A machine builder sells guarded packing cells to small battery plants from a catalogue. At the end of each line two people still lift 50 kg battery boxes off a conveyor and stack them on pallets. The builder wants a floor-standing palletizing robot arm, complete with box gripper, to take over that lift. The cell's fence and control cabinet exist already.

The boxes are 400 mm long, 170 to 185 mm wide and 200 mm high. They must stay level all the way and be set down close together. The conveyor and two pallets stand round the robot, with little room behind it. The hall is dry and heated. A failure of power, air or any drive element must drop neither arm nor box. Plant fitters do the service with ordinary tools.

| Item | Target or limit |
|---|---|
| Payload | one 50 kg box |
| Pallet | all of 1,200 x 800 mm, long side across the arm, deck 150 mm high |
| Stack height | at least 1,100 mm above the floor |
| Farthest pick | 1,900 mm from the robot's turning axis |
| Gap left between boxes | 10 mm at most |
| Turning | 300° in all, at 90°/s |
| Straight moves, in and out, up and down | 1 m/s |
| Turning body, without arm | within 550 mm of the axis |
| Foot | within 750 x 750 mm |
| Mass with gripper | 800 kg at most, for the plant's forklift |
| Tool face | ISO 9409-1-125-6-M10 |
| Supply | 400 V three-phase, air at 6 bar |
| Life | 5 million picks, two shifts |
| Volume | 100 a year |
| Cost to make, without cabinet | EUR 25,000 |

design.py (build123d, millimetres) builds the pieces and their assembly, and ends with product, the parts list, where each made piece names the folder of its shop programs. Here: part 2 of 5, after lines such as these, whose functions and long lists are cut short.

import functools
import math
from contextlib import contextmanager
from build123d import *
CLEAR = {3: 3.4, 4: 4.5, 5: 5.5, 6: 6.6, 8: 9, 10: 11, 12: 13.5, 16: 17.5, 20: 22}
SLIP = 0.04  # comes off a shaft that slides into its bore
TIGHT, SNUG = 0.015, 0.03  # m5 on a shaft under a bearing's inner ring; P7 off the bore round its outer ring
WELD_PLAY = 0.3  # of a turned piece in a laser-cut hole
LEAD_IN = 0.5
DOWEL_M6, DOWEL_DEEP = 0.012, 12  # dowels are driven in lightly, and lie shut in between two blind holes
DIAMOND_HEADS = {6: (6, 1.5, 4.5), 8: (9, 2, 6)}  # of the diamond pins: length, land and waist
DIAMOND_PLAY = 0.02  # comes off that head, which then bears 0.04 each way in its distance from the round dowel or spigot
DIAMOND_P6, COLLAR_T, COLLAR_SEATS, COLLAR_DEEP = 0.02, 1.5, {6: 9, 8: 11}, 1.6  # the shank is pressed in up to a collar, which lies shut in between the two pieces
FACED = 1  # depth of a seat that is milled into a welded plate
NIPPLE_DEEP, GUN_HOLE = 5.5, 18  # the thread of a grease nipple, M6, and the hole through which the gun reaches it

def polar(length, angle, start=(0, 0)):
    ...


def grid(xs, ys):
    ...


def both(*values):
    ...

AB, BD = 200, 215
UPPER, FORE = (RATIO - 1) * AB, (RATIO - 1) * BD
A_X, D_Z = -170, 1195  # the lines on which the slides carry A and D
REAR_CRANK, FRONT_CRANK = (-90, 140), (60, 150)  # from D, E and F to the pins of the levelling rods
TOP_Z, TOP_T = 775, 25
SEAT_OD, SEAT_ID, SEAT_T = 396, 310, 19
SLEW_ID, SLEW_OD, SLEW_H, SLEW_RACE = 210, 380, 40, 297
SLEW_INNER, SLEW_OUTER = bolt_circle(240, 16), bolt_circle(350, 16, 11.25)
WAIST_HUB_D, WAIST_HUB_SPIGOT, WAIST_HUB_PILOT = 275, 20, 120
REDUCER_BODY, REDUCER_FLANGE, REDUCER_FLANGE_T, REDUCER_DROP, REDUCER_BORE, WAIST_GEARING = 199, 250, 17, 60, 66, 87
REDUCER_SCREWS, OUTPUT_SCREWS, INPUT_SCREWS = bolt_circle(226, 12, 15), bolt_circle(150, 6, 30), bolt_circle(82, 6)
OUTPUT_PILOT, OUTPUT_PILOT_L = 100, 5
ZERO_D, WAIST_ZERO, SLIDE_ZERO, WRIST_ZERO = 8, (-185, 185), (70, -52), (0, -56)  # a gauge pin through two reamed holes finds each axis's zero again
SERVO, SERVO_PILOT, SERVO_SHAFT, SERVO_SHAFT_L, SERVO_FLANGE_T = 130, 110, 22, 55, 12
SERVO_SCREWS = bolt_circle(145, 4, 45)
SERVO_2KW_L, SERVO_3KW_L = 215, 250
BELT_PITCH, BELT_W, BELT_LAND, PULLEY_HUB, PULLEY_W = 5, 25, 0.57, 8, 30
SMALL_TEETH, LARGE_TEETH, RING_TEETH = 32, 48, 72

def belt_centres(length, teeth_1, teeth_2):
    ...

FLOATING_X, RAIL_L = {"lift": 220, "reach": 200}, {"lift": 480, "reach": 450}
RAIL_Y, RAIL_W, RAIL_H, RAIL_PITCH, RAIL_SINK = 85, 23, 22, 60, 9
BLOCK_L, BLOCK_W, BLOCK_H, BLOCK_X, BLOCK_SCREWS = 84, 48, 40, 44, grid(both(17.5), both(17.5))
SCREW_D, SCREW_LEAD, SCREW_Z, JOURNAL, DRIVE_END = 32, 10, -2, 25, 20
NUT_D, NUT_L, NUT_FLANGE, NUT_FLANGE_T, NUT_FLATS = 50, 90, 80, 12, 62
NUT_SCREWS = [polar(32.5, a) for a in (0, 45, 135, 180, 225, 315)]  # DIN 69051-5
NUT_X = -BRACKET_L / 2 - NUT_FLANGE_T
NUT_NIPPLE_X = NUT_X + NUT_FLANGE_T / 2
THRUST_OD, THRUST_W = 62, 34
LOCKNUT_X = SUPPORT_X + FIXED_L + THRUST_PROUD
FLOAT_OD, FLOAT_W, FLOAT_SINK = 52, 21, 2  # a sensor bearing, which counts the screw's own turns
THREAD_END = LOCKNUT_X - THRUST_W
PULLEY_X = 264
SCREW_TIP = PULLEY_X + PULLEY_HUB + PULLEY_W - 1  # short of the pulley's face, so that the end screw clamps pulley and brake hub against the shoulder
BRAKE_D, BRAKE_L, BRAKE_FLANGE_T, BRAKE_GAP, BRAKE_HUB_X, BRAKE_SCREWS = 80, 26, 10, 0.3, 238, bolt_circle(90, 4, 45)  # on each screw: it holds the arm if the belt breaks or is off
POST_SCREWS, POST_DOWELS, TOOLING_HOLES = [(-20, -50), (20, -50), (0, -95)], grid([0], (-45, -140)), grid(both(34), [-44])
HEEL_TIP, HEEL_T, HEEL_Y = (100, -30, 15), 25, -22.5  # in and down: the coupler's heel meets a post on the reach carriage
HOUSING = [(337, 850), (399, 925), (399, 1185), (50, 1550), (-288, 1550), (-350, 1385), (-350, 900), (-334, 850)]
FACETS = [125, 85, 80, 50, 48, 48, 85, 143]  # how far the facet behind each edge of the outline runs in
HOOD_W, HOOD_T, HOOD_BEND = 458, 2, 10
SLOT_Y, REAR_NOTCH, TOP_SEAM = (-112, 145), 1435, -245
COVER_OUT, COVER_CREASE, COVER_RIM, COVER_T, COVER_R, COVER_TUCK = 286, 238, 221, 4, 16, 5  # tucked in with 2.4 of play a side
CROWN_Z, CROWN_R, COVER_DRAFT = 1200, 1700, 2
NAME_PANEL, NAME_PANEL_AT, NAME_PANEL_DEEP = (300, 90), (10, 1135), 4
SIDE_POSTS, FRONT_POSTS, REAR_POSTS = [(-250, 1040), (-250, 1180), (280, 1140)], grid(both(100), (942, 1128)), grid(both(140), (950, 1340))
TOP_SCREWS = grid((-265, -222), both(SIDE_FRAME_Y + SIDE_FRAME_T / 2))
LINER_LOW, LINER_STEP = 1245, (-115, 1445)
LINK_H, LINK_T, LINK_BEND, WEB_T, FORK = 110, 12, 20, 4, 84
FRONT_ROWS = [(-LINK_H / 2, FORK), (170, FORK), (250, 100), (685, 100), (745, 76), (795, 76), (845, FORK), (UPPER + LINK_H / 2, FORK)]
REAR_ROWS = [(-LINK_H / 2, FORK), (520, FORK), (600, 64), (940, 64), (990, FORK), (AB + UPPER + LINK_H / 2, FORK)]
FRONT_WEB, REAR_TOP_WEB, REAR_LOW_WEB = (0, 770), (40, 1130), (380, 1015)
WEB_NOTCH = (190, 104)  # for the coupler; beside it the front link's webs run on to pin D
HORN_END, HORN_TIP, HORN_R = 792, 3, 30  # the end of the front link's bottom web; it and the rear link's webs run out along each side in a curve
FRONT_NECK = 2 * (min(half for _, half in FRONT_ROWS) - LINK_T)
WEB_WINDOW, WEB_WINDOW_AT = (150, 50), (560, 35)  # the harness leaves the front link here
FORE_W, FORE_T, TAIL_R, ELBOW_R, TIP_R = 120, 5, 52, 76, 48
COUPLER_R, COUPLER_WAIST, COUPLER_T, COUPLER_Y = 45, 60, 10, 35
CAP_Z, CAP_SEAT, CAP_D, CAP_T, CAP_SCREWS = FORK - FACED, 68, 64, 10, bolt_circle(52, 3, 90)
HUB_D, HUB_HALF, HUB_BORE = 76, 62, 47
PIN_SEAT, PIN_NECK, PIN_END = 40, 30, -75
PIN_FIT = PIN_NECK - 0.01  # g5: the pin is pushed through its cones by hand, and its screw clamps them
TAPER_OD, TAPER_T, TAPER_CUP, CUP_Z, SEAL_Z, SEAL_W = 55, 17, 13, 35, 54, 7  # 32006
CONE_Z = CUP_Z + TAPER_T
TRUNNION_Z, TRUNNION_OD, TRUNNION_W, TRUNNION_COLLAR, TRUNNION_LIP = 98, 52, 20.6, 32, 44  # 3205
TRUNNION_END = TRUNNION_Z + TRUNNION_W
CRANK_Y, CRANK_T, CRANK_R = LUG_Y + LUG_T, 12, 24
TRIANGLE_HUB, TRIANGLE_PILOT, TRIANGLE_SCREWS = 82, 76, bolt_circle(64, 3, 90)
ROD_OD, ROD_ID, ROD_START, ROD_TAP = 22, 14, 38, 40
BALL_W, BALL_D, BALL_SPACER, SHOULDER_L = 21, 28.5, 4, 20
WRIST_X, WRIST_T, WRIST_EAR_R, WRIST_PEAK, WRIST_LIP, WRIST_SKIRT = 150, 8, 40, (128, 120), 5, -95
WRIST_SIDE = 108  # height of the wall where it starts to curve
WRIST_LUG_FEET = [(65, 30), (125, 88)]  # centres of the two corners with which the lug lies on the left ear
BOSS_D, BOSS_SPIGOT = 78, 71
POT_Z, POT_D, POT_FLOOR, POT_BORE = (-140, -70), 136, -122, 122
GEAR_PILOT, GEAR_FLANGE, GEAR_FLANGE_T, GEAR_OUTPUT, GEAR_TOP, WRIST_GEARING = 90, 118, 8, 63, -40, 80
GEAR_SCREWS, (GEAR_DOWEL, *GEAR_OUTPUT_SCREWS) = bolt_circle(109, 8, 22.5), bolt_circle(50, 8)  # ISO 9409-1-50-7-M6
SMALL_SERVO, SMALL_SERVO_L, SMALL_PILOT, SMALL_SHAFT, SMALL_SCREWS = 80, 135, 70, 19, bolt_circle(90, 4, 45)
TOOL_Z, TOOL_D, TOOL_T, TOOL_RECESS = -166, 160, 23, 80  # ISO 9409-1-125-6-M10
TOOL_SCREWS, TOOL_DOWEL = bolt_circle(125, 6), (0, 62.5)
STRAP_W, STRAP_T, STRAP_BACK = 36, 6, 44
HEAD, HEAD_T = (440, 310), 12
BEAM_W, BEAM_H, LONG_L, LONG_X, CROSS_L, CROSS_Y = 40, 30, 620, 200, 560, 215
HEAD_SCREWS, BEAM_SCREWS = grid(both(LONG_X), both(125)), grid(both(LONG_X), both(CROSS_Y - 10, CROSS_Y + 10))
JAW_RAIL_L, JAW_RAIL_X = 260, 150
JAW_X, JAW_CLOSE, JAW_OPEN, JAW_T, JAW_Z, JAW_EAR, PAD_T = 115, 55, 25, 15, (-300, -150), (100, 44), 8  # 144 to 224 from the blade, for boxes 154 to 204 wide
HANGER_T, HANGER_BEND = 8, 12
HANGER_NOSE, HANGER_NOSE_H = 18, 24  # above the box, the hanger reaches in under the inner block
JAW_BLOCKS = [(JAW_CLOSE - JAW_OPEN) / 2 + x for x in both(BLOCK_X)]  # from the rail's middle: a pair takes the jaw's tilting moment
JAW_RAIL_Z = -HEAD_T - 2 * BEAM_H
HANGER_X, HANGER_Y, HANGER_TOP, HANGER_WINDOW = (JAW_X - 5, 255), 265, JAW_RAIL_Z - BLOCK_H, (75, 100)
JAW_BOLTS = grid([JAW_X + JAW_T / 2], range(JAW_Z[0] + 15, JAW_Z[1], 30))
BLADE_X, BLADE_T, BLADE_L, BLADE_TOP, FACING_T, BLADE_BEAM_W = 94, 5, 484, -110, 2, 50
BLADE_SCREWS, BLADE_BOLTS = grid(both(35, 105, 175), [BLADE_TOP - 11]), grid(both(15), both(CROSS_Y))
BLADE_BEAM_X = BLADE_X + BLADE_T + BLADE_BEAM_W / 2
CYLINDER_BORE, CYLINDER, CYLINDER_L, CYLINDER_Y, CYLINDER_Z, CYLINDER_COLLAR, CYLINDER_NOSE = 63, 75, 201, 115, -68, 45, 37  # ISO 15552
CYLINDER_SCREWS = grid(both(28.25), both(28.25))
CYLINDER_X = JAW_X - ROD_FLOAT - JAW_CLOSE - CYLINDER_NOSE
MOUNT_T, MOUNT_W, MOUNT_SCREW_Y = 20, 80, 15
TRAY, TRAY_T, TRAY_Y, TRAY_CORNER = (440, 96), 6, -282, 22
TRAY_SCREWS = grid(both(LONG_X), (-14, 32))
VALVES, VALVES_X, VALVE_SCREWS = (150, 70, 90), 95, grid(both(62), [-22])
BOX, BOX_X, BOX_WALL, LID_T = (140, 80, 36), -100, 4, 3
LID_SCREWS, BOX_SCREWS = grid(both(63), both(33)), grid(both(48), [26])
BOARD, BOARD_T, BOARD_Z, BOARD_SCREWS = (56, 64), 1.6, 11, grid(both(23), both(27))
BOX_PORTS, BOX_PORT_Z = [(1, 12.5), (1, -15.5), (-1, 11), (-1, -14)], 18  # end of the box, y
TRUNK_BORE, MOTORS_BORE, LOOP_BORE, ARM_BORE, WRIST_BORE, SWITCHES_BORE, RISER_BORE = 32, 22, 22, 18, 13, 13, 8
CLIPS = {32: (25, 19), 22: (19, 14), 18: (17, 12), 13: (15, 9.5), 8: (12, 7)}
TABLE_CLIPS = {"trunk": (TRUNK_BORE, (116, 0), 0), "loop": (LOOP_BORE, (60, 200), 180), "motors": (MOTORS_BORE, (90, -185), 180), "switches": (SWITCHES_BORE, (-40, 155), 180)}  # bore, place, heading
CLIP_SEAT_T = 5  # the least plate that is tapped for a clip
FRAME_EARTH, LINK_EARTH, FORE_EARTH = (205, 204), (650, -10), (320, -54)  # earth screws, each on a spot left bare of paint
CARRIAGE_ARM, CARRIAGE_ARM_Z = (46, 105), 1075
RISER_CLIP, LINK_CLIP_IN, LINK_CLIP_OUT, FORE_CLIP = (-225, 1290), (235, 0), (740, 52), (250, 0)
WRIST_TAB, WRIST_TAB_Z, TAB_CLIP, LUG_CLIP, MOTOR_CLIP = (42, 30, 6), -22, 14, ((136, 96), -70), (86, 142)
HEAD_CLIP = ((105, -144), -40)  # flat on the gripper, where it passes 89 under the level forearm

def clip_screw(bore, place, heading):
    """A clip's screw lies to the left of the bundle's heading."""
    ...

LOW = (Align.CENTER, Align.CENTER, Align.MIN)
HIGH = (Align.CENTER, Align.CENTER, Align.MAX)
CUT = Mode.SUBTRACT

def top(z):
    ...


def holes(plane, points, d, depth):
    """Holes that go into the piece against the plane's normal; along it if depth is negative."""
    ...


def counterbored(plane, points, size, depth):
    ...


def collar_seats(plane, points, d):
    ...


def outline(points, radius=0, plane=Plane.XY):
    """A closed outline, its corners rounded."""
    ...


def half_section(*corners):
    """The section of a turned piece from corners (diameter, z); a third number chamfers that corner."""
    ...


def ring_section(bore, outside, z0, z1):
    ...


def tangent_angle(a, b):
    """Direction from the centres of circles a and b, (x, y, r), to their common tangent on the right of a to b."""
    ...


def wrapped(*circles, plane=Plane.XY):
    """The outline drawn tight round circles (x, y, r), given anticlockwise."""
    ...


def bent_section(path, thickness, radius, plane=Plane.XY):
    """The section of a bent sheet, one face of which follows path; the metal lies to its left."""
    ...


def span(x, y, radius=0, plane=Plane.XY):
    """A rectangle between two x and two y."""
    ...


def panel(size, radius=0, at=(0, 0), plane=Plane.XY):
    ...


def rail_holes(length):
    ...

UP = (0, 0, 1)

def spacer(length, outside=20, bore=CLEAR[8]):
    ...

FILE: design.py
CABLE_ARM_PATH = [(0, 45), (0, 0), (CARRIAGE_ARM[1] - 10, 0)]


def make_cable_arm():
    """Carries the moving end of the harness's U; x is outward from the rod post, y is up."""
    with BuildPart() as arm:
        extrude(bent_section(CABLE_ARM_PATH, CLIP_SEAT_T, CLIP_SEAT_T), CARRIAGE_ARM[0] / 2, both=True)
        holes(Plane.YZ, [(D_Z + POST_SCREWS[2][1] - CARRIAGE_ARM_Z, 0)], CLEAR[8], -CLIP_SEAT_T)
        holes(Plane.XZ, [(TABLE_CLIPS["loop"][1][1] - CLIPS[ARM_BORE][0] - CRANK_Y - CRANK_T, 0)], 5, CLIP_SEAT_T)
    return arm.part


# ================================================================ links: x along the link, y across the robot
def side_path(rows):
    return [(x, -half) for x, half in rows]


def pin_seat(face, centre):
    """Bored, spot-faced and tapped in a fork's outer face after welding."""
    holes(face, [centre], CAP_SEAT, FACED)
    holes(face, [centre], PIN_SEAT, LINK_T)
    holes(face, [(centre[0] + x, centre[1] + y) for x, y in CAP_SCREWS], 5, LINK_T)


def link_side(rows, pins):
    with BuildPart() as side:
        extrude(bent_section(side_path(rows), LINK_T, LINK_BEND), LINK_H / 2 + 1, both=True)
        extrude(wrapped((0, 0, LINK_H / 2), (pins[-1], 0, LINK_H / 2), plane=Plane.XZ), 2 * FORK, both=True, mode=Mode.INTERSECT)
        for x in pins:
            pin_seat(Plane.XZ.offset(FORK), (x, 0))
    return side.part


def link_web(rows, ends, thickness=WEB_T):
    """Fills the room between the two sides of a link."""
    with BuildPart() as web:
        with BuildSketch() as plan:
            add(span(ends, (-2 * FORK, 0)))
            add(bent_section(side_path(rows), LINK_T, LINK_BEND), mode=CUT)
            add(plan.faces().sort_by(Axis.Y)[0], mode=CUT)
            mirror(about=Plane.XZ)
        extrude(amount=thickness, dir=UP)
    return web.part


def make_front_link_side():
    return link_side(FRONT_ROWS, (0, UPPER))


def front_web(ends, thickness):
    with BuildPart() as web:
        add(link_web(FRONT_ROWS, ends, thickness))
        extrude(span(both(WEB_NOTCH[0]), both(WEB_NOTCH[1] / 2), 30), thickness, mode=CUT)
    return web.part


def make_front_link_top():
    with BuildPart() as web:
        add(front_web(FRONT_WEB, WEB_T))
        holes(top(WEB_T), [clip_screw(ARM_BORE, LINK_CLIP_IN, 0)], 16, WEB_T)  # for the key to the clip below
    return web.part


def make_front_link_bottom():
    with BuildPart() as web:
        add(front_web((FRONT_WEB[0], HORN_END), CLIP_SEAT_T))
        extrude(span((HORN_END - HORN_R, UPPER), both(FRONT_NECK / 2 - HORN_TIP), HORN_R), CLIP_SEAT_T, mode=CUT)
        extrude(panel(WEB_WINDOW, 24, WEB_WINDOW_AT), CLIP_SEAT_T, mode=CUT)
        holes(top(0), [clip_screw(ARM_BORE, LINK_CLIP_IN, 0), clip_screw(ARM_BORE, LINK_CLIP_OUT, 180), LINK_EARTH], 5, -CLIP_SEAT_T)
    return web.part


def make_front_link_bulkhead():
    """Keeps the box square when the swinging load twists the link."""
    with BuildPart() as plate:
        extrude(panel((FRONT_NECK - WELD_PLAY, LINK_H - WEB_T - CLIP_SEAT_T - WELD_PLAY), 2), WEB_T)
    return plate.part


def make_rear_link_side():
    return link_side(REAR_ROWS, (0, AB, AB + UPPER))


def rear_web(ends):
    """Both ends run out along the sides in a curve, which spares the ends of the welds."""
    with BuildPart() as web:
        add(link_web(REAR_ROWS, ends))
        for x, out in zip(ends, (-1, 1)):
            extrude(span((x - out * HORN_R, x + out * 2 * HORN_R), both(FORK - LINK_T - HORN_TIP), HORN_R), WEB_T, mode=CUT)
    return web.part


def make_rear_link_top():
    return rear_web(REAR_TOP_WEB)


def make_rear_link_bottom():
    return rear_web(REAR_LOW_WEB)


FORE_CIRCLES = [(-BD, 0, TAIL_R), (0, 0, ELBOW_R), (FORE, 0, TIP_R)]
FORE_TURNS = [-180, tangent_angle(*FORE_CIRCLES[:2]), tangent_angle(*FORE_CIRCLES[1:]), 0]


def forearm_half(inset=0):
    """The lower half of the forearm seen from the side; the origin is pin E."""
    with BuildSketch() as half:
        with BuildLine():
            arcs = [CenterArc(c[:2], c[2] - inset, a, b - a) for c, a, b in zip(FORE_CIRCLES, FORE_TURNS, FORE_TURNS[1:])]
            for arc, following in zip(arcs, arcs[1:] + arcs[:1]):
                Line(arc @ 1, following @ 0)
        make_face()
    return half.sketch


def make_forearm_side():
    with BuildPart() as side:
        extrude(forearm_half(), FORE_T, dir=UP)
        mirror(about=Plane.XZ)
        holes(top(FORE_T), [c[:2] for c in FORE_CIRCLES], HUB_D + WELD_PLAY, FORE_T)
        holes(top(FORE_T), [clip_screw(ARM_BORE, FORE_CLIP, -90), FORE_EARTH], 5, FORE_T)  # for a clip and the earth on the left; they vent the box on the right
    return side.part


def make_forearm_strap():
    """The top of the forearm's box, rolled round its ends."""
    with BuildPart() as strap:
        extrude(forearm_half(), FORE_W / 2 - FORE_T, both=True)
        extrude(forearm_half(WEB_T), FORE_W / 2, both=True, mode=CUT)
    return strap.part


def make_forearm_bottom():
    with BuildPart() as strap:
        add(make_forearm_strap())
        holes(Plane.XZ, [c[:2] for c in FORE_CIRCLES], GUN_HOLE, -2 * ELBOW_R)
    return strap.part


def make_coupler_heel():
    """Sits like a saddle on the hub at pin D."""
    with BuildPart() as heel:
        extrude(wrapped((0, 0, HUB_D / 2 - 5), HEEL_TIP), HEEL_T / 2, both=True)
        holes(top(HEEL_T / 2), [(0, 0)], HUB_D, HEEL_T)
    return heel.part


def make_coupler_plate():
    with BuildPart() as plate:
        with BuildSketch() as side:
            with Locations((0, 0), (BD, 0)):
                Circle(COUPLER_R)
            add(span((0, BD), both(COUPLER_WAIST / 2)))
            fillet([v for v in side.vertices() if abs(abs(v.Y) - COUPLER_WAIST / 2) < 0.01], 30)
        extrude(amount=COUPLER_T)
        holes(top(COUPLER_T), [(0, 0), (BD, 0)], HUB_D + WELD_PLAY, COUPLER_T)
    return plate.part


# ================================================================ pivots: z along the pin, from the arm's middle plane
def make_pivot_hub():
    """Welded into forearm and coupler; its seats are bored afterwards."""
    with BuildPart() as hub:
        revolve(half_section((HUB_BORE, 0), (HUB_D, 0), (HUB_D, HUB_HALF, LEAD_IN), (TAPER_OD - SNUG, HUB_HALF, 1), (TAPER_OD - SNUG, CUP_Z), (HUB_BORE, CUP_Z)))
        mirror(about=Plane.XY)
        holes(Plane.XZ, [(0, 0)], 6, HUB_D)  # for the grease nipple
    return hub.part


def make_cone_spacer():
    """Lies between a hub's two cones, so that the central screw clamps solid steel; ground to the length that gives their preload, it passes through the cups."""
    with BuildPart() as tube:
        revolve(half_section((PIN_NECK + 1, -CUP_Z, LEAD_IN), (HUB_BORE - 4, -CUP_Z, 3.5), (HUB_BORE - 4, CUP_Z, 3.5), (PIN_NECK + 1, CUP_Z, LEAD_IN)))
    return tube.part


CAP_END = CAP_Z + CAP_T
PIN_SHANK = [(0, PIN_END), (PIN_FIT, PIN_END, 1), (PIN_FIT, CONE_Z), (PIN_SEAT - SLIP, CONE_Z, 1), (PIN_SEAT - SLIP, CAP_Z), (CAP_D, CAP_Z)]
SLEEVE_SHANK = [(CLEAR[10], 3 - PIN_END), (PIN_NECK, 3 - PIN_END), (PIN_NECK, CONE_Z, LEAD_IN), (PIN_SEAT - SLIP, CONE_Z, 1), (PIN_SEAT - SLIP, CAP_Z), (CAP_D, CAP_Z)]
TRUNNION = [(CAP_D, CAP_END, LEAD_IN), (TRUNNION_COLLAR, CAP_END), (TRUNNION_COLLAR, TRUNNION_Z), (JOURNAL + TIGHT, TRUNNION_Z), (JOURNAL + TIGHT, TRUNNION_END, 1)]


def pin(head):
    with BuildPart() as shaft:
        revolve(half_section(*PIN_SHANK, *head, (0, head[-1][1])))
        holes(top(PIN_END), [(0, 0)], 10, -24)
        counterbored(top(CAP_END), CAP_SCREWS, 5, CAP_T)
    return shaft.part


def make_pivot_pin():
    return pin(TRUNNION[:1])


def make_trunnion_pin():
    with BuildPart() as shaft:
        add(pin(TRUNNION))
        holes(top(TRUNNION_END), [(0, 0)], 8, 16)
    return shaft.part


def sleeve(head):
    """Screwed to the fork's right side, so that both sides share a side load; a central screw clamps it, the cones and their spacer against the pin's shoulder."""
    with BuildPart() as cap:
        revolve(half_section(*SLEEVE_SHANK, *head, (CLEAR[10], head[-1][1])))
        counterbored(top(CAP_END), CAP_SCREWS, 5, CAP_T)
    return cap.part


def make_pivot_sleeve():
    return sleeve(TRUNNION[:1])


def make_trunnion_sleeve():
    return sleeve(TRUNNION)


def make_lift_axle():
    far = [(c[0], -c[1], *c[2:]) for c in TRUNNION[:0:-1]]
    with BuildPart() as axle:
        revolve(half_section((0, -TRUNNION_END), *far, (PIN_SEAT - SLIP, -CAP_END, 1), *PIN_SHANK[-2:], *TRUNNION, (0, TRUNNION_END)))
        counterbored(top(CAP_END), CAP_SCREWS, 5, CAP_T)
    return axle.part


def make_triangle():
    """Turns on pin E and joins the two levelling rods."""
    with BuildPart() as plate:
        extrude(wrapped((0, 0, TRIANGLE_HUB / 2 + 8), (*FRONT_CRANK, CRANK_R), (*REAR_CRANK, CRANK_R)), CRANK_T, dir=UP)
        extrude(outline([(-28, 72), (20, 72), (42, 128), (-64, 121)], 10), CRANK_T, mode=CUT)
        holes(top(CRANK_T), [(0, 0)], TRIANGLE_PILOT + WELD_PLAY, CRANK_T)
        holes(top(CRANK_T), [FRONT_CRANK, REAR_CRANK], 12, CRANK_T)
    return plate.part


def make_triangle_hub():
    start, end = TRUNNION_Z - 3, CRANK_Y + CRANK_T
    with BuildPart() as hub:
        revolve(half_section((TRUNNION_LIP, start), (TRIANGLE_HUB, start, 1), (TRIANGLE_HUB, CRANK_Y), (TRIANGLE_PILOT, CRANK_Y), (TRIANGLE_PILOT, end, LEAD_IN), (TRUNNION_OD, end, LEAD_IN), (TRUNNION_OD, TRUNNION_Z), (TRUNNION_LIP, TRUNNION_Z)))
        holes(top(end), TRIANGLE_SCREWS, 5, 12)
    return hub.part


def make_triangle_cap():
    """Its spigot holds the bearing's outer ring in the hub."""
    seat = CRANK_Y + CRANK_T
    with BuildPart() as cap:
        revolve(half_section((0, seat - 2), (TRUNNION_LIP, seat - 2), (TRUNNION_LIP, TRUNNION_END), (TRUNNION_OD - 0.2, TRUNNION_END, LEAD_IN), (TRUNNION_OD - 0.2, seat), (TRIANGLE_PILOT, seat), (TRIANGLE_PILOT, seat + 4, 1), (0, seat + 4)))
        holes(top(seat + 4), TRIANGLE_SCREWS, CLEAR[5], 4)
    return cap.part


def make_end_washer():
    return spacer(4, TRUNNION_COLLAR)


def make_ball_spacer():
    return spacer(BALL_SPACER, 22, 12.2)


def levelling_rod(centres):
    """Tube, tapped M16, the far end left-hand: turning it levels the wrist. z = 0 is the first pin."""
    with BuildPart() as rod:
        revolve(ring_section(ROD_ID, ROD_OD, ROD_START, centres - ROD_START))
        holes(top(ROD_START), [(0, 0)], 16, -ROD_TAP)
        holes(top(centres - ROD_START), [(0, 0)], 16, ROD_TAP)
    return rod.part


def make_upper_rod():
    return levelling_rod(UPPER)


def make_forearm_rod():
    return levelling_rod(FORE)


# ================================================================ wrist: the origin is pin F
EAR_TOP = polar(WRIST_EAR_R, tangent_angle((*WRIST_PEAK, 0), (0, 0, WRIST_EAR_R)))
EAR_SLOPE = math.degrees(math.atan2(WRIST_PEAK[1] - EAR_TOP[1], WRIST_PEAK[0] - EAR_TOP[0]))


def make_wrist_shell():
    """One plate rolled to a U: two ears, and a round front that is scooped out."""
    heel = (WRIST_X - 35, WRIST_SKIRT)
    ear_low = polar(WRIST_EAR_R, tangent_angle((0, 0, WRIST_EAR_R), (*heel, 0)))
    scoop = []
    for angle in range(-90, 91, 15):
        radial = Plane((WRIST_X, 0, 0), (*polar(1, angle), 0), (*polar(1, angle - 90), 0))
        scoop.append(span((FORK - WRIST_T - 4, FORK + 4), (WRIST_LIP + (WRIST_SIDE - WRIST_LIP) * (angle / 90) ** 2, 2 * WRIST_SIDE), plane=radial))
    with BuildPart() as shell:
        with Locations((WRIST_X, 0, WRIST_SKIRT)):
            Cylinder(FORK, WRIST_PEAK[1] - WRIST_SKIRT, rotation=(0, 0, 180), align=LOW)
            Cylinder(FORK - WRIST_T, WRIST_PEAK[1] - WRIST_SKIRT, rotation=(0, 0, 180), align=LOW, mode=CUT)
        split(bisect_by=Plane.YZ.offset(WRIST_X))
        loft(scoop, mode=CUT)
        with BuildSketch(Plane.XZ.offset(FORK - WRIST_T), Plane.XZ.offset(-FORK)):
            with BuildLine():
                Polyline(ear_low, heel, (WRIST_X, WRIST_SKIRT), (WRIST_X, WRIST_SIDE), WRIST_PEAK, EAR_TOP)
                ThreePointArc(EAR_TOP, (-WRIST_EAR_R, 0), ear_low)
            make_face()
            Circle((BOSS_SPIGOT + WELD_PLAY) / 2, mode=CUT)
        extrude(amount=WRIST_T, dir=(0, -1, 0))
    return shell.part


def boss_blank(bore):
    with BuildPart() as boss:
        revolve(half_section((bore, FORK - LINK_T), (BOSS_D, FORK - LINK_T, 1), (BOSS_D, FORK - WRIST_T), (BOSS_SPIGOT, FORK - WRIST_T), (BOSS_SPIGOT, FORK), (bore, FORK)))
    return boss.part


def make_wrist_boss():
    """Makes an ear as thick as a link's side."""
    with BuildPart() as boss:
        add(boss_blank(PIN_SEAT))
        pin_seat(top(FORK), (0, 0))
    return boss.part


def make_wrist_pot():
    outside = 2 * (FORK - WRIST_T) - 0.1
    with BuildPart() as pot:
        revolve(half_section((GEAR_PILOT, POT_Z[0], LEAD_IN), (POT_D, POT_Z[0], 2), (POT_D, WRIST_SKIRT - 8), (outside, WRIST_SKIRT), (outside, POT_Z[1], 1), (POT_BORE, POT_Z[1], 1), (POT_BORE, POT_FLOOR), (GEAR_PILOT, POT_FLOOR, LEAD_IN)))
        holes(top(POT_FLOOR), GEAR_SCREWS, 5, POT_FLOOR - POT_Z[0])
        holes(top(POT_Z[0]), [WRIST_ZERO], ZERO_D, -10)  # H7
    return pot.part


def make_wrist_lug():
    """A gusset for the levelling rod, welded to the ear all round its foot."""
    with BuildPart() as arm:
        extrude(wrapped((*FRONT_CRANK, CRANK_R - 4), *[(*foot, CRANK_R) for foot in WRIST_LUG_FEET]), CRANK_T, dir=UP)
        holes(top(CRANK_T), [FRONT_CRANK], 12, CRANK_T)
        holes(top(CRANK_T), [clip_screw(WRIST_BORE, LUG_CLIP[0], LUG_CLIP[1] + 180), clip_screw(WRIST_BORE, MOTOR_CLIP, 180)], 5, CRANK_T)
    return arm.part


def make_wrist_strap():
    """Ties the two ears together."""
    with BuildPart() as strap:
        extrude(span((-STRAP_W, 0), (4 - FORK, FORK), 2), STRAP_T)
    return strap.part


def make_wrist_tab():
    """Carries the clip from which the harness arches to the gripper."""
    with BuildPart() as tab:
        extrude(span((0, WRIST_TAB[0]), both(WRIST_TAB[1] / 2)), WRIST_TAB[2])
        holes(top(WRIST_TAB[2]), [clip_screw(WRIST_BORE, (TAB_CLIP, 0), -90)], 5, WRIST_TAB[2])
    return tab.part


def make_tool_flange():
    """z = 0 is the tool face, to ISO 9409-1-125-6-M10."""
    with BuildPart() as flange:
        revolve(half_section((25, 6), (TOOL_RECESS, 6), (TOOL_RECESS, 0, LEAD_IN), (TOOL_D, 0, 1), (TOOL_D, TOOL_T, 1), (GEAR_OUTPUT, TOOL_T, LEAD_IN), (GEAR_OUTPUT, TOOL_T - 3), (25, TOOL_T - 3)))
        counterbored(top(6), GEAR_OUTPUT_SCREWS, 6, -TOOL_T)
        holes(top(TOOL_T - 3), [GEAR_DOWEL], 6, 7)  # H7
        collar_seats(top(TOOL_T - 3), [GEAR_DOWEL], 6)
        holes(top(0), [TOOL_DOWEL], 10, -14)  # H7
        holes(top(TOOL_T), [WRIST_ZERO], ZERO_D, TOOL_T)  # H7
        holes(top(TOOL_T), TOOL_SCREWS, 10, TOOL_T)
    return flange.part


# ================================================================ gripper
def make_centring_ring():
    with BuildPart() as ring:
        revolve(half_section((64, -HEAD_T + 4), (70 - SLIP, -HEAD_T + 4, LEAD_IN), (70 - SLIP, 0), (TOOL_RECESS - SLIP, 0), (TOOL_RECESS - SLIP, 5.8, LEAD_IN), (64, 5.8)))
    return ring.part


MOUNT_SCREWS = grid([-CYLINDER_X - MOUNT_T / 2], both(CYLINDER_Y - MOUNT_SCREW_Y, CYLINDER_Y + MOUNT_SCREW_Y))


def make_head_plate():
    with BuildPart() as plate:
        extrude(panel(HEAD, 10), -HEAD_T)
        holes(top(0), [(0, 0)], 70, HEAD_T)
        holes(top(0), TOOL_SCREWS, CLEAR[10], HEAD_T)
        holes(top(0), [TOOL_DOWEL], 10, 8)  # H7; blind, so that the dowel cannot drop
        holes(top(0), HEAD_SCREWS + MOUNT_SCREWS, CLEAR[8], HEAD_T)
        holes(top(0), [WRIST_ZERO], CLEAR[ZERO_D], HEAD_T)
        holes(top(0), [clip_screw(WRIST_BORE, *HEAD_CLIP)], 5, HEAD_T)
    return plate.part


def make_long_beam():
    with BuildPart() as beam:
        Box(BEAM_W, LONG_L, BEAM_H, align=HIGH)
        holes(top(0), [(0, y) for x, y in HEAD_SCREWS if x > 0] + [(0, TRAY_Y + y) for x, y in TRAY_SCREWS if x > 0], 8, BEAM_H)
        holes(top(0), [(0, y) for x, y in BEAM_SCREWS if x > 0], CLEAR[8], BEAM_H)
    return beam.part


def make_cross_beam():
    with BuildPart() as beam:
        Box(CROSS_L, BEAM_W, BEAM_H, align=HIGH)
        holes(top(0), [(x, y - CROSS_Y) for x, y in BEAM_SCREWS if y > 0] + [(BLADE_BEAM_X + x, 0) for x, y in BLADE_BOLTS if y > 0], 8, BEAM_H)
        holes(top(0), [(x - JAW_RAIL_X, 0) for x in rail_holes(JAW_RAIL_L)], 6, BEAM_H)
    return beam.part


HANGER_PATH = [(HANGER_Y - CROSS_Y, JAW_Z[0]), (HANGER_Y - CROSS_Y, HANGER_TOP), (-BLOCK_W / 2 - 4, HANGER_TOP)]

def make_left_hanger():
    """Hangs a jaw from its two guide blocks; y = 0 lies under the rail."""
    web, nose, chin = Plane.XZ.offset(CROSS_Y - HANGER_Y), HANGER_X[0] - HANGER_NOSE, HANGER_TOP - HANGER_NOSE_H
    with BuildPart() as hanger:
        extrude(bent_section(HANGER_PATH, HANGER_T, HANGER_BEND, Plane.YZ.offset(nose)), HANGER_X[1] - nose, dir=(1, 0, 0))
        extrude(outline([(nose, chin), (nose, JAW_Z[0]), (HANGER_X[0], JAW_Z[0]), (HANGER_X[0], JAW_Z[1])], plane=web), HANGER_T, mode=CUT)
        fillet(hanger.edges().filter_by(Axis.Y).sort_by_distance(web.from_local_coords((HANGER_X[0], JAW_Z[1])))[0], HANGER_T)
        extrude(panel(HANGER_WINDOW, 8, (HANGER_X[1] - 60, sum(JAW_Z) / 2), web), HANGER_T, mode=CUT)
        holes(web, JAW_BOLTS, CLEAR[6], -HANGER_T)
        holes(top(HANGER_TOP), [(JAW_RAIL_X + block + x, y) for block in JAW_BLOCKS for x, y in BLOCK_SCREWS], CLEAR[6], HANGER_T)
    return hanger.part


def make_right_hanger():
    with BuildPart() as hanger:
        mirror(make_left_hanger(), about=Plane.XZ)
    return hanger.part


def make_jaw():
    """x runs along the jaw, y is the height; the piston rods pull on its ears."""
    half, (low, high), crest = HANGER_Y - HANGER_T, JAW_Z, CYLINDER_Z + JAW_EAR[1] / 2
    root, tip = ([CYLINDER_Y + y for y in both(width / 2)] for width in JAW_EAR)
    side = [(half, low), (half, high), (root[1], high), (tip[1], crest), (tip[0], crest), (root[0], high)]
    with BuildPart() as jaw:
        with BuildSketch() as plate:
            add(outline(side + [(-x, y) for x, y in side[::-1]]))
            fillet([v for v in plate.vertices() if abs(v.X) < half - 1], 15)
        extrude(amount=JAW_T)
        holes(top(JAW_T), grid(both(CYLINDER_Y), [CYLINDER_Z]), 17, JAW_T)
        for end in both(1):
            holes(Plane.YZ.offset(end * half), [(z, x - JAW_X) for x, z in JAW_BOLTS], 6, end * 16)
    return jaw.part


def rubber_face(thickness):
    """x runs along the jaw, y is the height."""
    with BuildPart() as pad:
        extrude(span(both(BLADE_L / 2 - 2), (JAW_Z[0] + 2, JAW_Z[1] - 2), 6), thickness)
    return pad.part


def make_jaw_pad():
    return rubber_face(PAD_T)


def make_blade_facing():
    return rubber_face(FACING_T)


def make_blade():
    """x runs along the blade, y is the height."""
    with BuildPart() as blade:
        extrude(span(both(BLADE_L / 2), (JAW_Z[0], BLADE_TOP), 6), BLADE_T)
        holes(top(BLADE_T), BLADE_SCREWS, CLEAR[8], BLADE_T)
    return blade.part


def make_blade_beam():
    with BuildPart() as beam:
        extrude(panel((BLADE_BEAM_W, BLADE_L), plane=top(BLADE_TOP)), -BEAM_H)
        holes(top(BLADE_TOP), BLADE_BOLTS, CLEAR[8], BEAM_H)
        holes(Plane.YZ.offset(-BLADE_BEAM_W / 2), BLADE_SCREWS, 8, -24)
    return beam.part


def make_blade_post():
    """Holds the blade's beam under the cylinders."""
    with BuildPart() as post:
        Box(BLADE_BEAM_W, BEAM_H, JAW_RAIL_Z - BLADE_TOP, align=HIGH)
        holes(top(0), [(x, 0) for x, y in BLADE_BOLTS if y > 0], CLEAR[8], JAW_RAIL_Z - BLADE_TOP)
    return post.part


def make_cylinder_bracket():
    """Takes a cylinder's front face; y is the height."""
    with BuildPart() as bracket:
        extrude(span(both(MOUNT_W / 2), (CYLINDER_Z - MOUNT_W / 2, -HEAD_T), 2), MOUNT_T)
        holes(top(MOUNT_T), [(0, CYLINDER_Z)], CYLINDER_COLLAR + 0.5, MOUNT_T)
        holes(top(MOUNT_T), [(x, CYLINDER_Z + y) for x, y in CYLINDER_SCREWS], CLEAR[8], MOUNT_T)
        holes(Plane.XZ.offset(HEAD_T), grid(both(MOUNT_SCREW_Y), [MOUNT_T / 2]), 8, -22)
    return bracket.part


def make_valve_tray():
    x, y = (size / 2 for size in TRAY)
    with BuildPart() as tray:
        extrude(outline([(x, y), (-x, y), (-x, TRAY_CORNER - y), (TRAY_CORNER - x, -y), (x - TRAY_CORNER, -y), (x, TRAY_CORNER - y)], 8), TRAY_T)
        face = top(TRAY_T)
        holes(face, TRAY_SCREWS, CLEAR[8], TRAY_T)
        holes(face, [(VALVES_X + x, y) for x, y in VALVE_SCREWS], CLEAR[6], TRAY_T)
        extrude(panel((80, 30), 14, (VALVES_X - 10, -10)), TRAY_T, mode=CUT)  # over the valve's air inlet and lead
        holes(face, [(BOX_X + x, y) for x, y in BOX_SCREWS], 4, TRAY_T)
    return tray.part


def make_junction_box():
    length, width, height = BOX
    with BuildPart() as box:
        Box(*BOX, align=LOW)
        with BuildSketch(top(BOX_WALL)) as room:
            Rectangle(length - 2 * BOX_WALL, width - 22)
            Rectangle(length - 22, width - 2 * BOX_WALL)
            fillet([v for v in room.vertices() if abs(v.X) > length / 2 - 5 or abs(v.Y) > width / 2 - 5], 5.5)
        extrude(amount=height, mode=CUT)
        holes(top(height), LID_SCREWS, 3, 8)
        holes(top(BOX_WALL), BOARD_SCREWS, 3, BOX_WALL)
        holes(top(BOX_WALL), BOX_SCREWS, CLEAR[4], BOX_WALL)
        for end, y in BOX_PORTS:  # M12 x 1.5 for the socket and the glands
            holes(Plane.YZ.offset(end * length / 2), [(y, BOX_PORT_Z)], 12, end * (BOX_WALL + 2))
    return box.part


def make_box_lid():
    with BuildPart() as lid:
        extrude(panel(BOX, 2), LID_T)
        holes(top(LID_T), LID_SCREWS, CLEAR[3], LID_T)
    return lid.part


def make_gripper_board():
    with BuildPart() as board:
        extrude(panel(BOARD), BOARD_T)
        holes(top(BOARD_T), BOARD_SCREWS, 3.2, BOARD_T)
    return board.part


# ================================================================ covers: x forward, y the height, z toward the robot's right
FRONT_PATH = [*HOUSING[:4], (TOP_SEAM + 0.5, HOUSING[3][1])]
REAR_PATH = [(TOP_SEAM - 0.5, HOUSING[3][1]), *HOUSING[4:]]


def hood(path, notch, wall_x, posts):
    with BuildPart() as cover:
        extrude(bent_section(path, HOOD_T, HOOD_BEND), HOOD_W / 2, both=True)
        extrude(notch, 12, both=True, mode=CUT)
        holes(Plane.YZ.offset(wall_x + 5), [(z, y) for y, z in posts], CLEAR[6], 10)
        roof = Plane.XZ.offset(-HOUSING[3][1])
        extrude(span(both(400), (-SLOT_Y[1], -SLOT_Y[0]), plane=roof), 20, mode=CUT)
        holes(roof, TOP_SCREWS, CLEAR[6], -HOOD_T)
    return cover.part


def slot_in_slope(foot, head, start):
    """The links' slot in the sloping face from foot to head, beginning start above the foot."""
    along = (Vector(*head) - Vector(*foot)).normalized()
    return span((start, 600), (-SLOT_Y[1], -SLOT_Y[0]), 8, Plane((*foot, 0), along, along.cross(Vector(*UP))))


def make_front_cover():
    return hood(FRONT_PATH, slot_in_slope(HOUSING[2], HOUSING[3], 18), HOUSING[2][0], FRONT_POSTS)


def make_rear_cover():
    return hood(REAR_PATH, slot_in_slope(HOUSING[5], HOUSING[4], REAR_NOTCH - HOUSING[5][1]), HOUSING[5][0], REAR_POSTS)


def make_cheek_liner():
    """The inner wall of a cheek, welded under the front cover."""
    with BuildPart() as liner:
        with BuildSketch() as wall:
            add(outline([(LINER_STEP[0], LINER_LOW), (500, LINER_LOW), (500, 1600), (TOP_SEAM + 1, 1600), (TOP_SEAM + 1, LINER_STEP[1]), LINER_STEP]))
            add(bent_section(FRONT_PATH, HOOD_T, HOOD_BEND), mode=CUT)
            add(wall.faces().sort_by(Axis.X)[-1], mode=CUT)
        extrude(amount=HOOD_T)
    return liner.part


@functools.cache
def cheek(wall):
    """The faceted, crowned body of a side cover, less wall all round; it reaches in past the rim."""
    high = COVER_OUT - COVER_R
    with BuildPart() as core:
        with BuildSketch(Plane.YZ):
            with BuildLine():
                crown = CenterArc((CROWN_Z, high - CROWN_R), CROWN_R, 75, 15)
                Polyline(crown @ 1, (TOP_Z, high), (TOP_Z, 100), ((crown @ 0).X, 100), crown @ 0)
            make_face()
        extrude(amount=500, both=True)
        for a, b, run in zip(HOUSING, HOUSING[1:] + HOUSING[:1], FACETS):
            out = Vector(b[1] - a[1], a[0] - b[0]).normalized()
            crease = Vector(*a, COVER_CREASE) - out * COVER_TUCK
            for normal in ((out + Vector(0, 0, math.tan(math.radians(COVER_DRAFT)))).normalized(), (out * (COVER_OUT - COVER_CREASE) + Vector(0, 0, run)).normalized()):
                split(bisect_by=Plane(crease - normal * COVER_R, z_dir=normal), keep=Keep.BOTTOM)
        offset(amount=COVER_R - wall, kind=Kind.ARC)
        shift = 2 * wall * math.tan(math.atan(0.5) / 2)  # the name panel's sides slope 1 in 2
        loft([panel([v + shift + 4 * rise for v in NAME_PANEL], 14 + shift / 2 + 2 * rise, NAME_PANEL_AT, top(COVER_OUT - wall + rise)) for rise in (-NAME_PANEL_DEEP, 1)], ruled=True, mode=CUT)
    return core.part


def make_right_cover():
    outer, inner = cheek(0), cheek(COVER_T)
    with BuildPart() as cover:
        add(outer)
        add(inner, mode=CUT)
        split(bisect_by=top(COVER_RIM))
        holes(top(COVER_OUT), SIDE_POSTS, CLEAR[6] + 1.4, COVER_T)  # wide, as the plastic moves with heat
    return cover.part


def make_left_cover():
    right = make_right_cover()
    with BuildPart() as cover:
        mirror(right, about=Plane.YZ)
    return cover.part


# ================================================================ bought parts
def ring(bore, outside, z0, z1):
    with BuildPart() as part:
        revolve(ring_section(bore, outside, z0, z1))
    return part.part


def hexagon(across, z=0):
    with BuildSketch(top(z)) as sketch:
        RegularPolygon(across / 2, 6, major_radius=False)
    return sketch.sketch


SOCKET_HEADS = {3: (5.5, 2.5), 4: (7, 3), 5: (8.5, 4), 6: (10, 5), 8: (13, 6), 10: (16, 8), 12: (18, 10), 16: (24, 14)}  # ISO 4762: head, key
BUTTON_HEADS = {5: (9.5, 2.75, 3), 6: (10.5, 3.3, 4), 8: (14, 4.4, 5), 10: (17.5, 5.5, 6)}  # ISO 7380: head, height, key


def make_screw(size, length):
    head, key = SOCKET_HEADS[size]
    with BuildPart() as screw:
        revolve(half_section((0, -length), (size, -length), (size, 0), (head, 0), (head, size, size / 10), (0, size)))
        extrude(hexagon(key, size), -size / 2, mode=CUT)
    return screw.part


def make_button_screw(size, length):
    head, height, key = BUTTON_HEADS[size]
    with BuildPart() as screw:
        revolve(half_section((0, -length), (size, -length), (size, 0), (head, 0), (head, 0.15 * height), (0.8 * head, 0.65 * height), (1.25 * key, height), (0, height)))
        extrude(hexagon(key, height), -0.6 * height, mode=CUT)
    return screw.part


def make_hex_screw(length):
    """ISO 4017 M6, threaded to the head."""
    with BuildPart() as screw:
        extrude(hexagon(10), 4)
        Cylinder(3, length, align=HIGH)
    return screw.part


def make_nut(size, across, height):
    with BuildPart() as nut:
        extrude(hexagon(across), height)
        holes(top(height), [(0, 0)], size, height)
    return nut.part


def make_set_screw():
    with BuildPart() as screw:
        Cylinder(2.5, 6, align=HIGH)
        extrude(hexagon(2.5), -2.3, mode=CUT)
    return screw.part


def make_dowel(d, length):
    with BuildPart() as dowel:
        revolve(half_section((0, 0), (d + DOWEL_M6, 0, 0.8), (d + DOWEL_M6, length, 0.8), (0, length)))
    return dowel.part


def make_diamond_pin(d, length):
    """z = 0 is the underside of its collar; the head is relieved along x, and bears on two lands."""
    head_length, land, waist = DIAMOND_HEADS[d]
    shank, collar, head, tip = d + DIAMOND_P6, COLLAR_SEATS[d] - 1, d - DIAMOND_PLAY, COLLAR_T + head_length
    flank = [(land / 2, math.sqrt(head ** 2 - land ** 2) / 2), (land / 2, d), (d, d)]
    with BuildPart() as locator:
        revolve(half_section((0, tip - length), (shank, tip - length, 0.8), (shank, 0), (collar, 0), (collar, COLLAR_T), (head, COLLAR_T), (head, tip, 0.8), (0, tip)))
        for side in both(1):
            relief = [(waist / 2, 0), *flank, *[(x, -y) for x, y in flank[::-1]]]
            extrude(outline([(side * x, y) for x, y in relief], plane=top(COLLAR_T)), head_length, mode=CUT)
    return locator.part


def make_shoulder_screw():
    """ISO 7379, 16 x 20, M12: the shoulder is shorter than the ball."""
    shoulder = -SHOULDER_L
    with BuildPart() as screw:
        revolve(half_section((0, shoulder - 18), (12, shoulder - 18), (12, shoulder), (15.97, shoulder), (15.97, 0), (24, 0), (24, 11, 1), (0, 11)))
        extrude(hexagon(8, 11), -6, mode=CUT)
    return screw.part


def make_standoff(length):
    with BuildPart() as post:
        extrude(hexagon(13), length)
        Cylinder(3, 9, align=HIGH)
        holes(top(length), [(0, 0)], 6, 12)
    return post.part


def keyway(shaft, z, length=25):
    """The outline of a key 6 x 6 (DIN 6885 A) on its seat, from z on."""
    with BuildSketch(Plane.YZ.offset(shaft / 2 - 3.5)) as seat:
        with Locations((0, z + 1 + length / 2)):
            SlotOverall(length, 6, rotation=90)
    return seat.sketch


def make_key(length):
    with BuildPart() as key:
        extrude(keyway(0, 0, length), 6)
    return key.part


def make_grease_nipple():
    with BuildPart() as nipple:
        revolve(half_section((0, -NIPPLE_DEEP), (6, -NIPPLE_DEEP), (6, 3), (4.9, 4.4), (4.9, 5.8), (6.5, 6.8), (6.5, 7.9), (3.2, 10.5), (0, 10.5)))
        extrude(hexagon(7), 3)
        holes(top(3), [(0, 0)], 2.5, 3 + NIPPLE_DEEP)
    return nipple.part


RECEPTACLE_X, RECEPTACLE_Y = SERVO / 2 + 18, 24
SERVO_2KW_MOUTH, SERVO_3KW_MOUTH = (-165, -1), (-185, 1)  # z of the receptacles' mouths, and the way they are turned


def servo_case(size, length, flange_t, pilot, shaft, screws, screw):
    """AC servo with a brake and an absolute encoder; the shaft points up from the flange at z = 0."""
    with BuildPart() as case:
        extrude(panel((size, size), size / 16), 30 - length)
        with BuildSketch(top(-flange_t)):
            with Locations(*[(1.2 * x, 1.2 * y) for x, y in screws]):
                RectangleRounded(0.3 * size, 0.3 * size, size / 20)
        extrude(amount=-length, mode=CUT)
        revolve(half_section((0, -length), (0.75 * size, -length, 3), (0.75 * size, 0), (pilot - SLIP, 0), (pilot - SLIP, 3, LEAD_IN), (0, 3)))
        holes(top(3), [(0, 0)], shaft + 0.1, 63)
        holes(top(-20), [(0, 0)], 2 * shaft + 0.1, 40)
        holes(top(0), screws, CLEAR[screw], flange_t)
    return case.part


def large_servo(length, mouth, way):
    with BuildPart() as case:
        add(servo_case(SERVO, length, SERVO_FLANGE_T, SERVO_PILOT, SERVO_SHAFT, SERVO_SCREWS, 8))
        for y in both(RECEPTACLE_Y):  # angled M23 receptacles for power and encoder
            with Locations((SERVO / 2 + 15, y, mouth - way * 22)):
                Box(30, 26, 24)
            with Locations((RECEPTACLE_X, y, mouth - way * 7)):
                Cylinder(11.5, 14)
    return case.part


def make_servo_2kw():
    return large_servo(SERVO_2KW_L, *SERVO_2KW_MOUTH)


def make_servo_3kw():
    return large_servo(SERVO_3KW_L, *SERVO_3KW_MOUTH)


def make_rotor(shaft, length, key_z):
    with BuildPart() as part:
        revolve(half_section((0, -59.9), (2 * shaft, -59.9), (2 * shaft, -20.1), (shaft, -20.1), (shaft, length, 1), (0, length)))
        extrude(keyway(shaft, key_z), 6, mode=CUT)
    return part.part


SMALL_KEY, SMALL_SOCKETS, SMALL_MOUTH = 7, grid([SMALL_SERVO / 2 + 14], both(13)), -84  # the wrist motor's key, and its two angled receptacles


def make_wrist_servo():
    with BuildPart() as case:
        add(servo_case(SMALL_SERVO, SMALL_SERVO_L, 8, SMALL_PILOT, SMALL_SHAFT, SMALL_SCREWS, 6))
        extrude(span((25, SMALL_SERVO / 2 + 22), both(21), 4, top(SMALL_MOUTH + 8)), 18)
        with Locations(top(SMALL_MOUTH)), Locations(*SMALL_SOCKETS):
            Cylinder(6, 8, align=LOW)
    return case.part


def make_gearbox_case():
    """Flange-output planetary gearbox, in the wrist's frame."""
    with BuildPart() as case:
        revolve(half_section((GEAR_OUTPUT + 0.1, POT_Z[0] + 1), (GEAR_PILOT - SLIP, POT_Z[0] + 1, LEAD_IN), (GEAR_PILOT - SLIP, POT_FLOOR), (GEAR_FLANGE, POT_FLOOR), (GEAR_FLANGE, POT_FLOOR + GEAR_FLANGE_T),
                             (GEAR_PILOT, POT_FLOOR + GEAR_FLANGE_T), (GEAR_PILOT, GEAR_TOP - 20), (40.1, GEAR_TOP - 20), (40.1, -88), (52.1, -88), (52.1, -100), (76.1, -100), (76.1, -120), (GEAR_OUTPUT + 0.1, -120)))
        extrude(panel((SMALL_SERVO, SMALL_SERVO), 5, plane=top(GEAR_TOP)), -20)
        holes(top(GEAR_TOP), [(0, 0)], 40.1, 20)
        holes(top(GEAR_TOP), [(0, 0)], SMALL_PILOT, 5)
        holes(top(GEAR_TOP), SMALL_SCREWS, 6, 15)
        holes(top(POT_FLOOR), GEAR_SCREWS, CLEAR[5], -GEAR_FLANGE_T)
    return case.part


GEAR_FACE = TOOL_Z + TOOL_T - 3


def make_gearbox_output():
    with BuildPart() as output:
        revolve(half_section((0, GEAR_FACE), (GEAR_OUTPUT - SLIP, GEAR_FACE, LEAD_IN), (GEAR_OUTPUT - SLIP, -119.9), (76, -119.9), (76, -100.1), (0, -100.1)))
        holes(top(GEAR_FACE), GEAR_OUTPUT_SCREWS, 6, -13)
        holes(top(GEAR_FACE), [GEAR_DOWEL], 6, -7)
    return output.part


def make_gearbox_input():
    with BuildPart() as hub:
        revolve(half_section((0, -100), (52, -100), (52, -88.1), (40, -88.1), (40, GEAR_TOP - 8), (SMALL_SHAFT, GEAR_TOP - 8), (SMALL_SHAFT, GEAR_TOP - 38), (0, GEAR_TOP - 38)))
        extrude(span((0, SMALL_SHAFT / 2 + 2.8), both(3), plane=top(GEAR_TOP)), -38, mode=CUT)
    return hub.part


REDUCER_FACE, REDUCER_INPUT = SEAT_T + SLEW_H - WAIST_HUB_SPIGOT, -70


def make_reducer_case():
    """Hollow cycloidal reducer; z = 0 is the underside of its flange."""
    with BuildPart() as case:
        revolve(half_section((96.1, -REDUCER_DROP), (REDUCER_BODY - SLIP, -REDUCER_DROP, 2), (REDUCER_BODY - SLIP, 0), (REDUCER_FLANGE, 0), (REDUCER_FLANGE, REDUCER_FLANGE_T, 1), (178.1, REDUCER_FLANGE_T),
                             (178.1, -20), (120.1, -20), (120.1, -45), (96.1, -45)))
        holes(top(REDUCER_FLANGE_T), REDUCER_SCREWS, CLEAR[10], REDUCER_FLANGE_T)
        holes(top(REDUCER_FLANGE_T), REDUCER_SCREWS, 17.5, 10)
    return case.part


def make_reducer_output():
    with BuildPart() as output:
        add(ring(REDUCER_BORE, 178, -19.9, REDUCER_FACE))
        holes(top(REDUCER_FACE), OUTPUT_SCREWS, 12, 22)
        holes(top(REDUCER_FACE), [(0, 0)], OUTPUT_PILOT, OUTPUT_PILOT_L + 1)
    return output.part


def make_reducer_input():
    with BuildPart() as shaft:
        revolve(half_section((REDUCER_BORE, REDUCER_INPUT - 4), (72 - SLIP, REDUCER_INPUT - 4), (72 - SLIP, REDUCER_INPUT), (96, REDUCER_INPUT), (96, -44.9), (120, -44.9), (120, -20.1), (REDUCER_BORE, -20.1)))
        holes(top(REDUCER_INPUT), INPUT_SCREWS, 5, -13)
    return shaft.part


def make_slewing_outer():
    with BuildPart() as outer:
        revolve(half_section((SLEW_RACE + 6, 0), (SLEW_OD, 0, 1), (SLEW_OD, SLEW_H, 1), (SLEW_RACE + 6, SLEW_H), (SLEW_RACE + 0.1, 31), (SLEW_RACE + 22.1, 20), (SLEW_RACE + 0.1, 9)))
        counterbored(top(SLEW_H), SLEW_OUTER, 12, SLEW_H)
        holes(Plane.YZ.offset(SLEW_OD / 2), [(0, SLEW_H / 2)], 6, 8)
    return outer.part


def make_slewing_inner():
    with BuildPart() as inner:
        revolve(half_section((SLEW_ID, 0, 1), (SLEW_RACE - 6, 0), (SLEW_RACE, 9), (SLEW_RACE + 22, 20), (SLEW_RACE, 31), (SLEW_RACE - 6, SLEW_H), (SLEW_ID, SLEW_H, 1)))
        holes(top(SLEW_H), SLEW_INNER, 12, SLEW_H)
    return inner.part


def pitch_radius(teeth):
    return teeth * BELT_PITCH / (2 * math.pi)


def toothed_wheel(teeth, z, flanged):
    """Only the motors' pulleys have flanges: a slack belt slides on and off the driven one."""
    tip = pitch_radius(teeth) - BELT_LAND
    with BuildPart() as wheel:
        flanks = [(tip, -1.7), (tip - 2.2, -1.2), (tip - 2.2, 1.2), (tip, 1.7)]
        extrude(outline([polar(r, k * 360 / teeth + math.degrees(u / r)) for k in range(teeth) for r, u in flanks], plane=top(z)), PULLEY_W)
        if flanged:
            with Locations((0, 0, z), (0, 0, z + PULLEY_W - 1.5)):
                Cylinder(tip + 2.5, 1.5, align=LOW)
    return wheel.part


def make_pulley(teeth, bore, flanged=True):
    with BuildPart() as pulley:
        add(toothed_wheel(teeth, PULLEY_HUB, flanged))
        Cylinder(20, PULLEY_HUB, align=LOW)
        holes(top(0), [(0, 0)], bore + 0.02, -PULLEY_HUB - PULLEY_W)
        extrude(span((0, bore / 2 + 2.8), both(3)), PULLEY_HUB + PULLEY_W, mode=CUT)
        holes(Plane.YZ, [(0, PULLEY_HUB / 2)], 5, -21)
    return pulley.part


def make_ring_pulley():
    with BuildPart() as pulley:
        add(toothed_wheel(RING_TEETH, PULLEY_HUB, False))
        holes(top(PULLEY_HUB), [(0, 0)], 72, -PULLEY_W)
        holes(top(PULLEY_HUB), INPUT_SCREWS, CLEAR[5], -PULLEY_W)
    return pulley.part


def belt_point(length, driven, driver, s, out=0):
    """The point s along a belt and out from its pitch line; the driven pulley is at the origin, the motor's on +x."""
    r1, r2, centres = pitch_radius(driven), pitch_radius(driver), belt_centres(length, driven, driver)
    lean = math.asin((r1 - r2) / centres)
    run, wrap, normal = centres * math.cos(lean), r2 * (math.pi - 2 * lean), 90 - math.degrees(lean)
    if s < run:
        return polar(s, normal - 90, polar(r1 + out, normal))
    if s < run + wrap:
        return polar(r2 + out, normal - math.degrees((s - run) / r2), (centres, 0))
    if s < 2 * run + wrap:
        return polar(s - run - wrap, -normal - 90, polar(r2 + out, -normal, (centres, 0)))
    return polar(r1 + out, -normal - math.degrees((s - 2 * run - wrap) / r1))


def make_belt(length, driven, driver):
    tooth = [(-1.5, 0), (-0.9, 2), (0.9, 2), (1.5, 0)]
    with BuildPart() as belt:
        extrude(wrapped((0, 0, pitch_radius(driven) + 1.2), (belt_centres(length, driven, driver), 0, pitch_radius(driver) + 1.2)), BELT_W / 2, both=True)
        inside = [belt_point(length, driven, driver, (k + 0.5) * BELT_PITCH + u, -BELT_LAND - depth) for k in range(length // BELT_PITCH) for u, depth in tooth]
        extrude(outline(inside), BELT_W, both=True, mode=CUT)
    return belt.part


def rail_section(play):
    w, waist = RAIL_W / 2 + play, 8.3 + play
    half = [(w, -play), (w, 10), (waist, 12.8), (waist, 15), (w, 17.6), (w, RAIL_H + play)]
    return outline(half + [(-y, z) for y, z in half[::-1]], plane=Plane.YZ)


def make_rail(length):
    with BuildPart() as rail:
        extrude(rail_section(0), length / 2, both=True)
        holes(top(RAIL_H), grid(rail_holes(length), [0]), 7, RAIL_H)
        holes(top(RAIL_H), grid(rail_holes(length), [0]), 11, RAIL_SINK)
    return rail.part


def make_guide_block():
    """It comes with double end seals, scrapers and a grease nipple."""
    nipple = make_grease_nipple()
    with BuildPart() as block:
        extrude(panel((58, BLOCK_W), plane=top(5.5)), BLOCK_H - 5.5)
        extrude(panel((BLOCK_L, BLOCK_W - 2), plane=top(5.5)), BLOCK_H - 7.5)
        extrude(rail_section(0.1), BLOCK_L, both=True, mode=CUT)
        holes(top(BLOCK_H), BLOCK_SCREWS, 6, 8)
        with Locations(Plane.YZ.offset(BLOCK_L / 2)), Locations((0, 30)):
            add(nipple)
    return block.part


def make_ball_screw(name):
    """Along z, from the middle of the stroke; its ends come machined."""
    start = -FLOATING_X[name] - FLOAT_SINK
    groove = start - FLOAT_W
    with BuildPart() as screw:
        revolve(half_section((0, groove - 5), (JOURNAL, groove - 5, LEAD_IN), (JOURNAL, groove - 1.3), (23.9, groove - 1.3), (23.9, groove), (JOURNAL, groove), (JOURNAL, start), (SCREW_D, start),
                             (SCREW_D, THREAD_END), (JOURNAL, THREAD_END), (JOURNAL, BRAKE_HUB_X), (DRIVE_END, BRAKE_HUB_X), (DRIVE_END, SCREW_TIP, LEAD_IN), (0, SCREW_TIP)))
        extrude(keyway(DRIVE_END, BRAKE_HUB_X, 50), 6, mode=CUT)
        holes(top(SCREW_TIP), [(0, 0)], 8, 19)
        extrude(hexagon(10, groove - 5), 10, mode=CUT)  # a key holds the screw while its locknut and end screw are tightened
    return screw.part


BRAKE_SOCKET, SENSOR_SOCKET = (50, 0, 19), (0, 32, -8)


def make_brake_magnet():
    """Its flange clamps the thrust bearings."""
    with BuildPart() as magnet:
        extrude(panel((BRAKE_D, BRAKE_D), 6), BRAKE_FLANGE_T)
        Cylinder(BRAKE_D / 2 - 0.5, BRAKE_L, align=LOW)
        with Locations(Plane.YZ.offset(BRAKE_SOCKET[0])), Locations(BRAKE_SOCKET[1:]):
            Cylinder(4, 12, align=HIGH)
        holes(top(BRAKE_L), [(0, 0)], THRUST_OD - 10, BRAKE_L)
        holes(top(BRAKE_FLANGE_T), BRAKE_SCREWS, CLEAR[5], BRAKE_FLANGE_T)
    return magnet.part


def make_brake_armature():
    end = PULLEY_X - LOCKNUT_X
    with BuildPart() as armature:
        add(ring(DRIVE_END + 0.02, 34, BRAKE_HUB_X - LOCKNUT_X, end))
        add(ring(30, BRAKE_D - 2, BRAKE_L + BRAKE_GAP, end - 2))
        extrude(span((0, DRIVE_END / 2 + 2.8), both(3)), end, mode=CUT)
    return armature.part


def make_ball_nut():
    with BuildPart() as nut:
        add(ring(SCREW_D, NUT_FLANGE, NUT_X, NUT_X + NUT_FLANGE_T))
        Box(2 * NUT_FLANGE, NUT_FLATS, 2 * NUT_L, mode=Mode.INTERSECT)
        add(ring(SCREW_D, NUT_D - SLIP, NUT_X, NUT_X + NUT_L))
        holes(top(NUT_X), NUT_SCREWS, CLEAR[8], -NUT_FLANGE_T)
        holes(Plane.XZ.offset(-NUT_FLATS / 2), [(0, NUT_NIPPLE_X)], 6, -8)
    return nut.part


def make_locknut():
    """KM5, M25 x 1.5."""
    with BuildPart() as nut:
        revolve(half_section((JOURNAL, 0), (32, 0), (38, 2), (38, 7), (JOURNAL, 7)))
        with PolarLocations(19, 4):
            Box(4, 5, 20, mode=CUT)
    return nut.part


def make_inner_ring(outside, width):
    race = JOURNAL + 0.35 * (outside - JOURNAL)
    with BuildPart() as inner:
        revolve(half_section((JOURNAL, 0), (race, 0), (race, 0.3 * width), (race + 6, width / 2), (race, 0.7 * width), (race, width), (JOURNAL, width)))
    return inner.part


def make_outer_ring(outside, width):
    race = JOURNAL + 0.35 * (outside - JOURNAL) + 0.1
    with BuildPart() as outer:
        revolve(half_section((outside, 0, 0.3), (race, 0), (race, 0.3 * width), (race + 6, width / 2), (race, 0.7 * width), (race, width), (outside, width, 0.3)))
    return outer.part
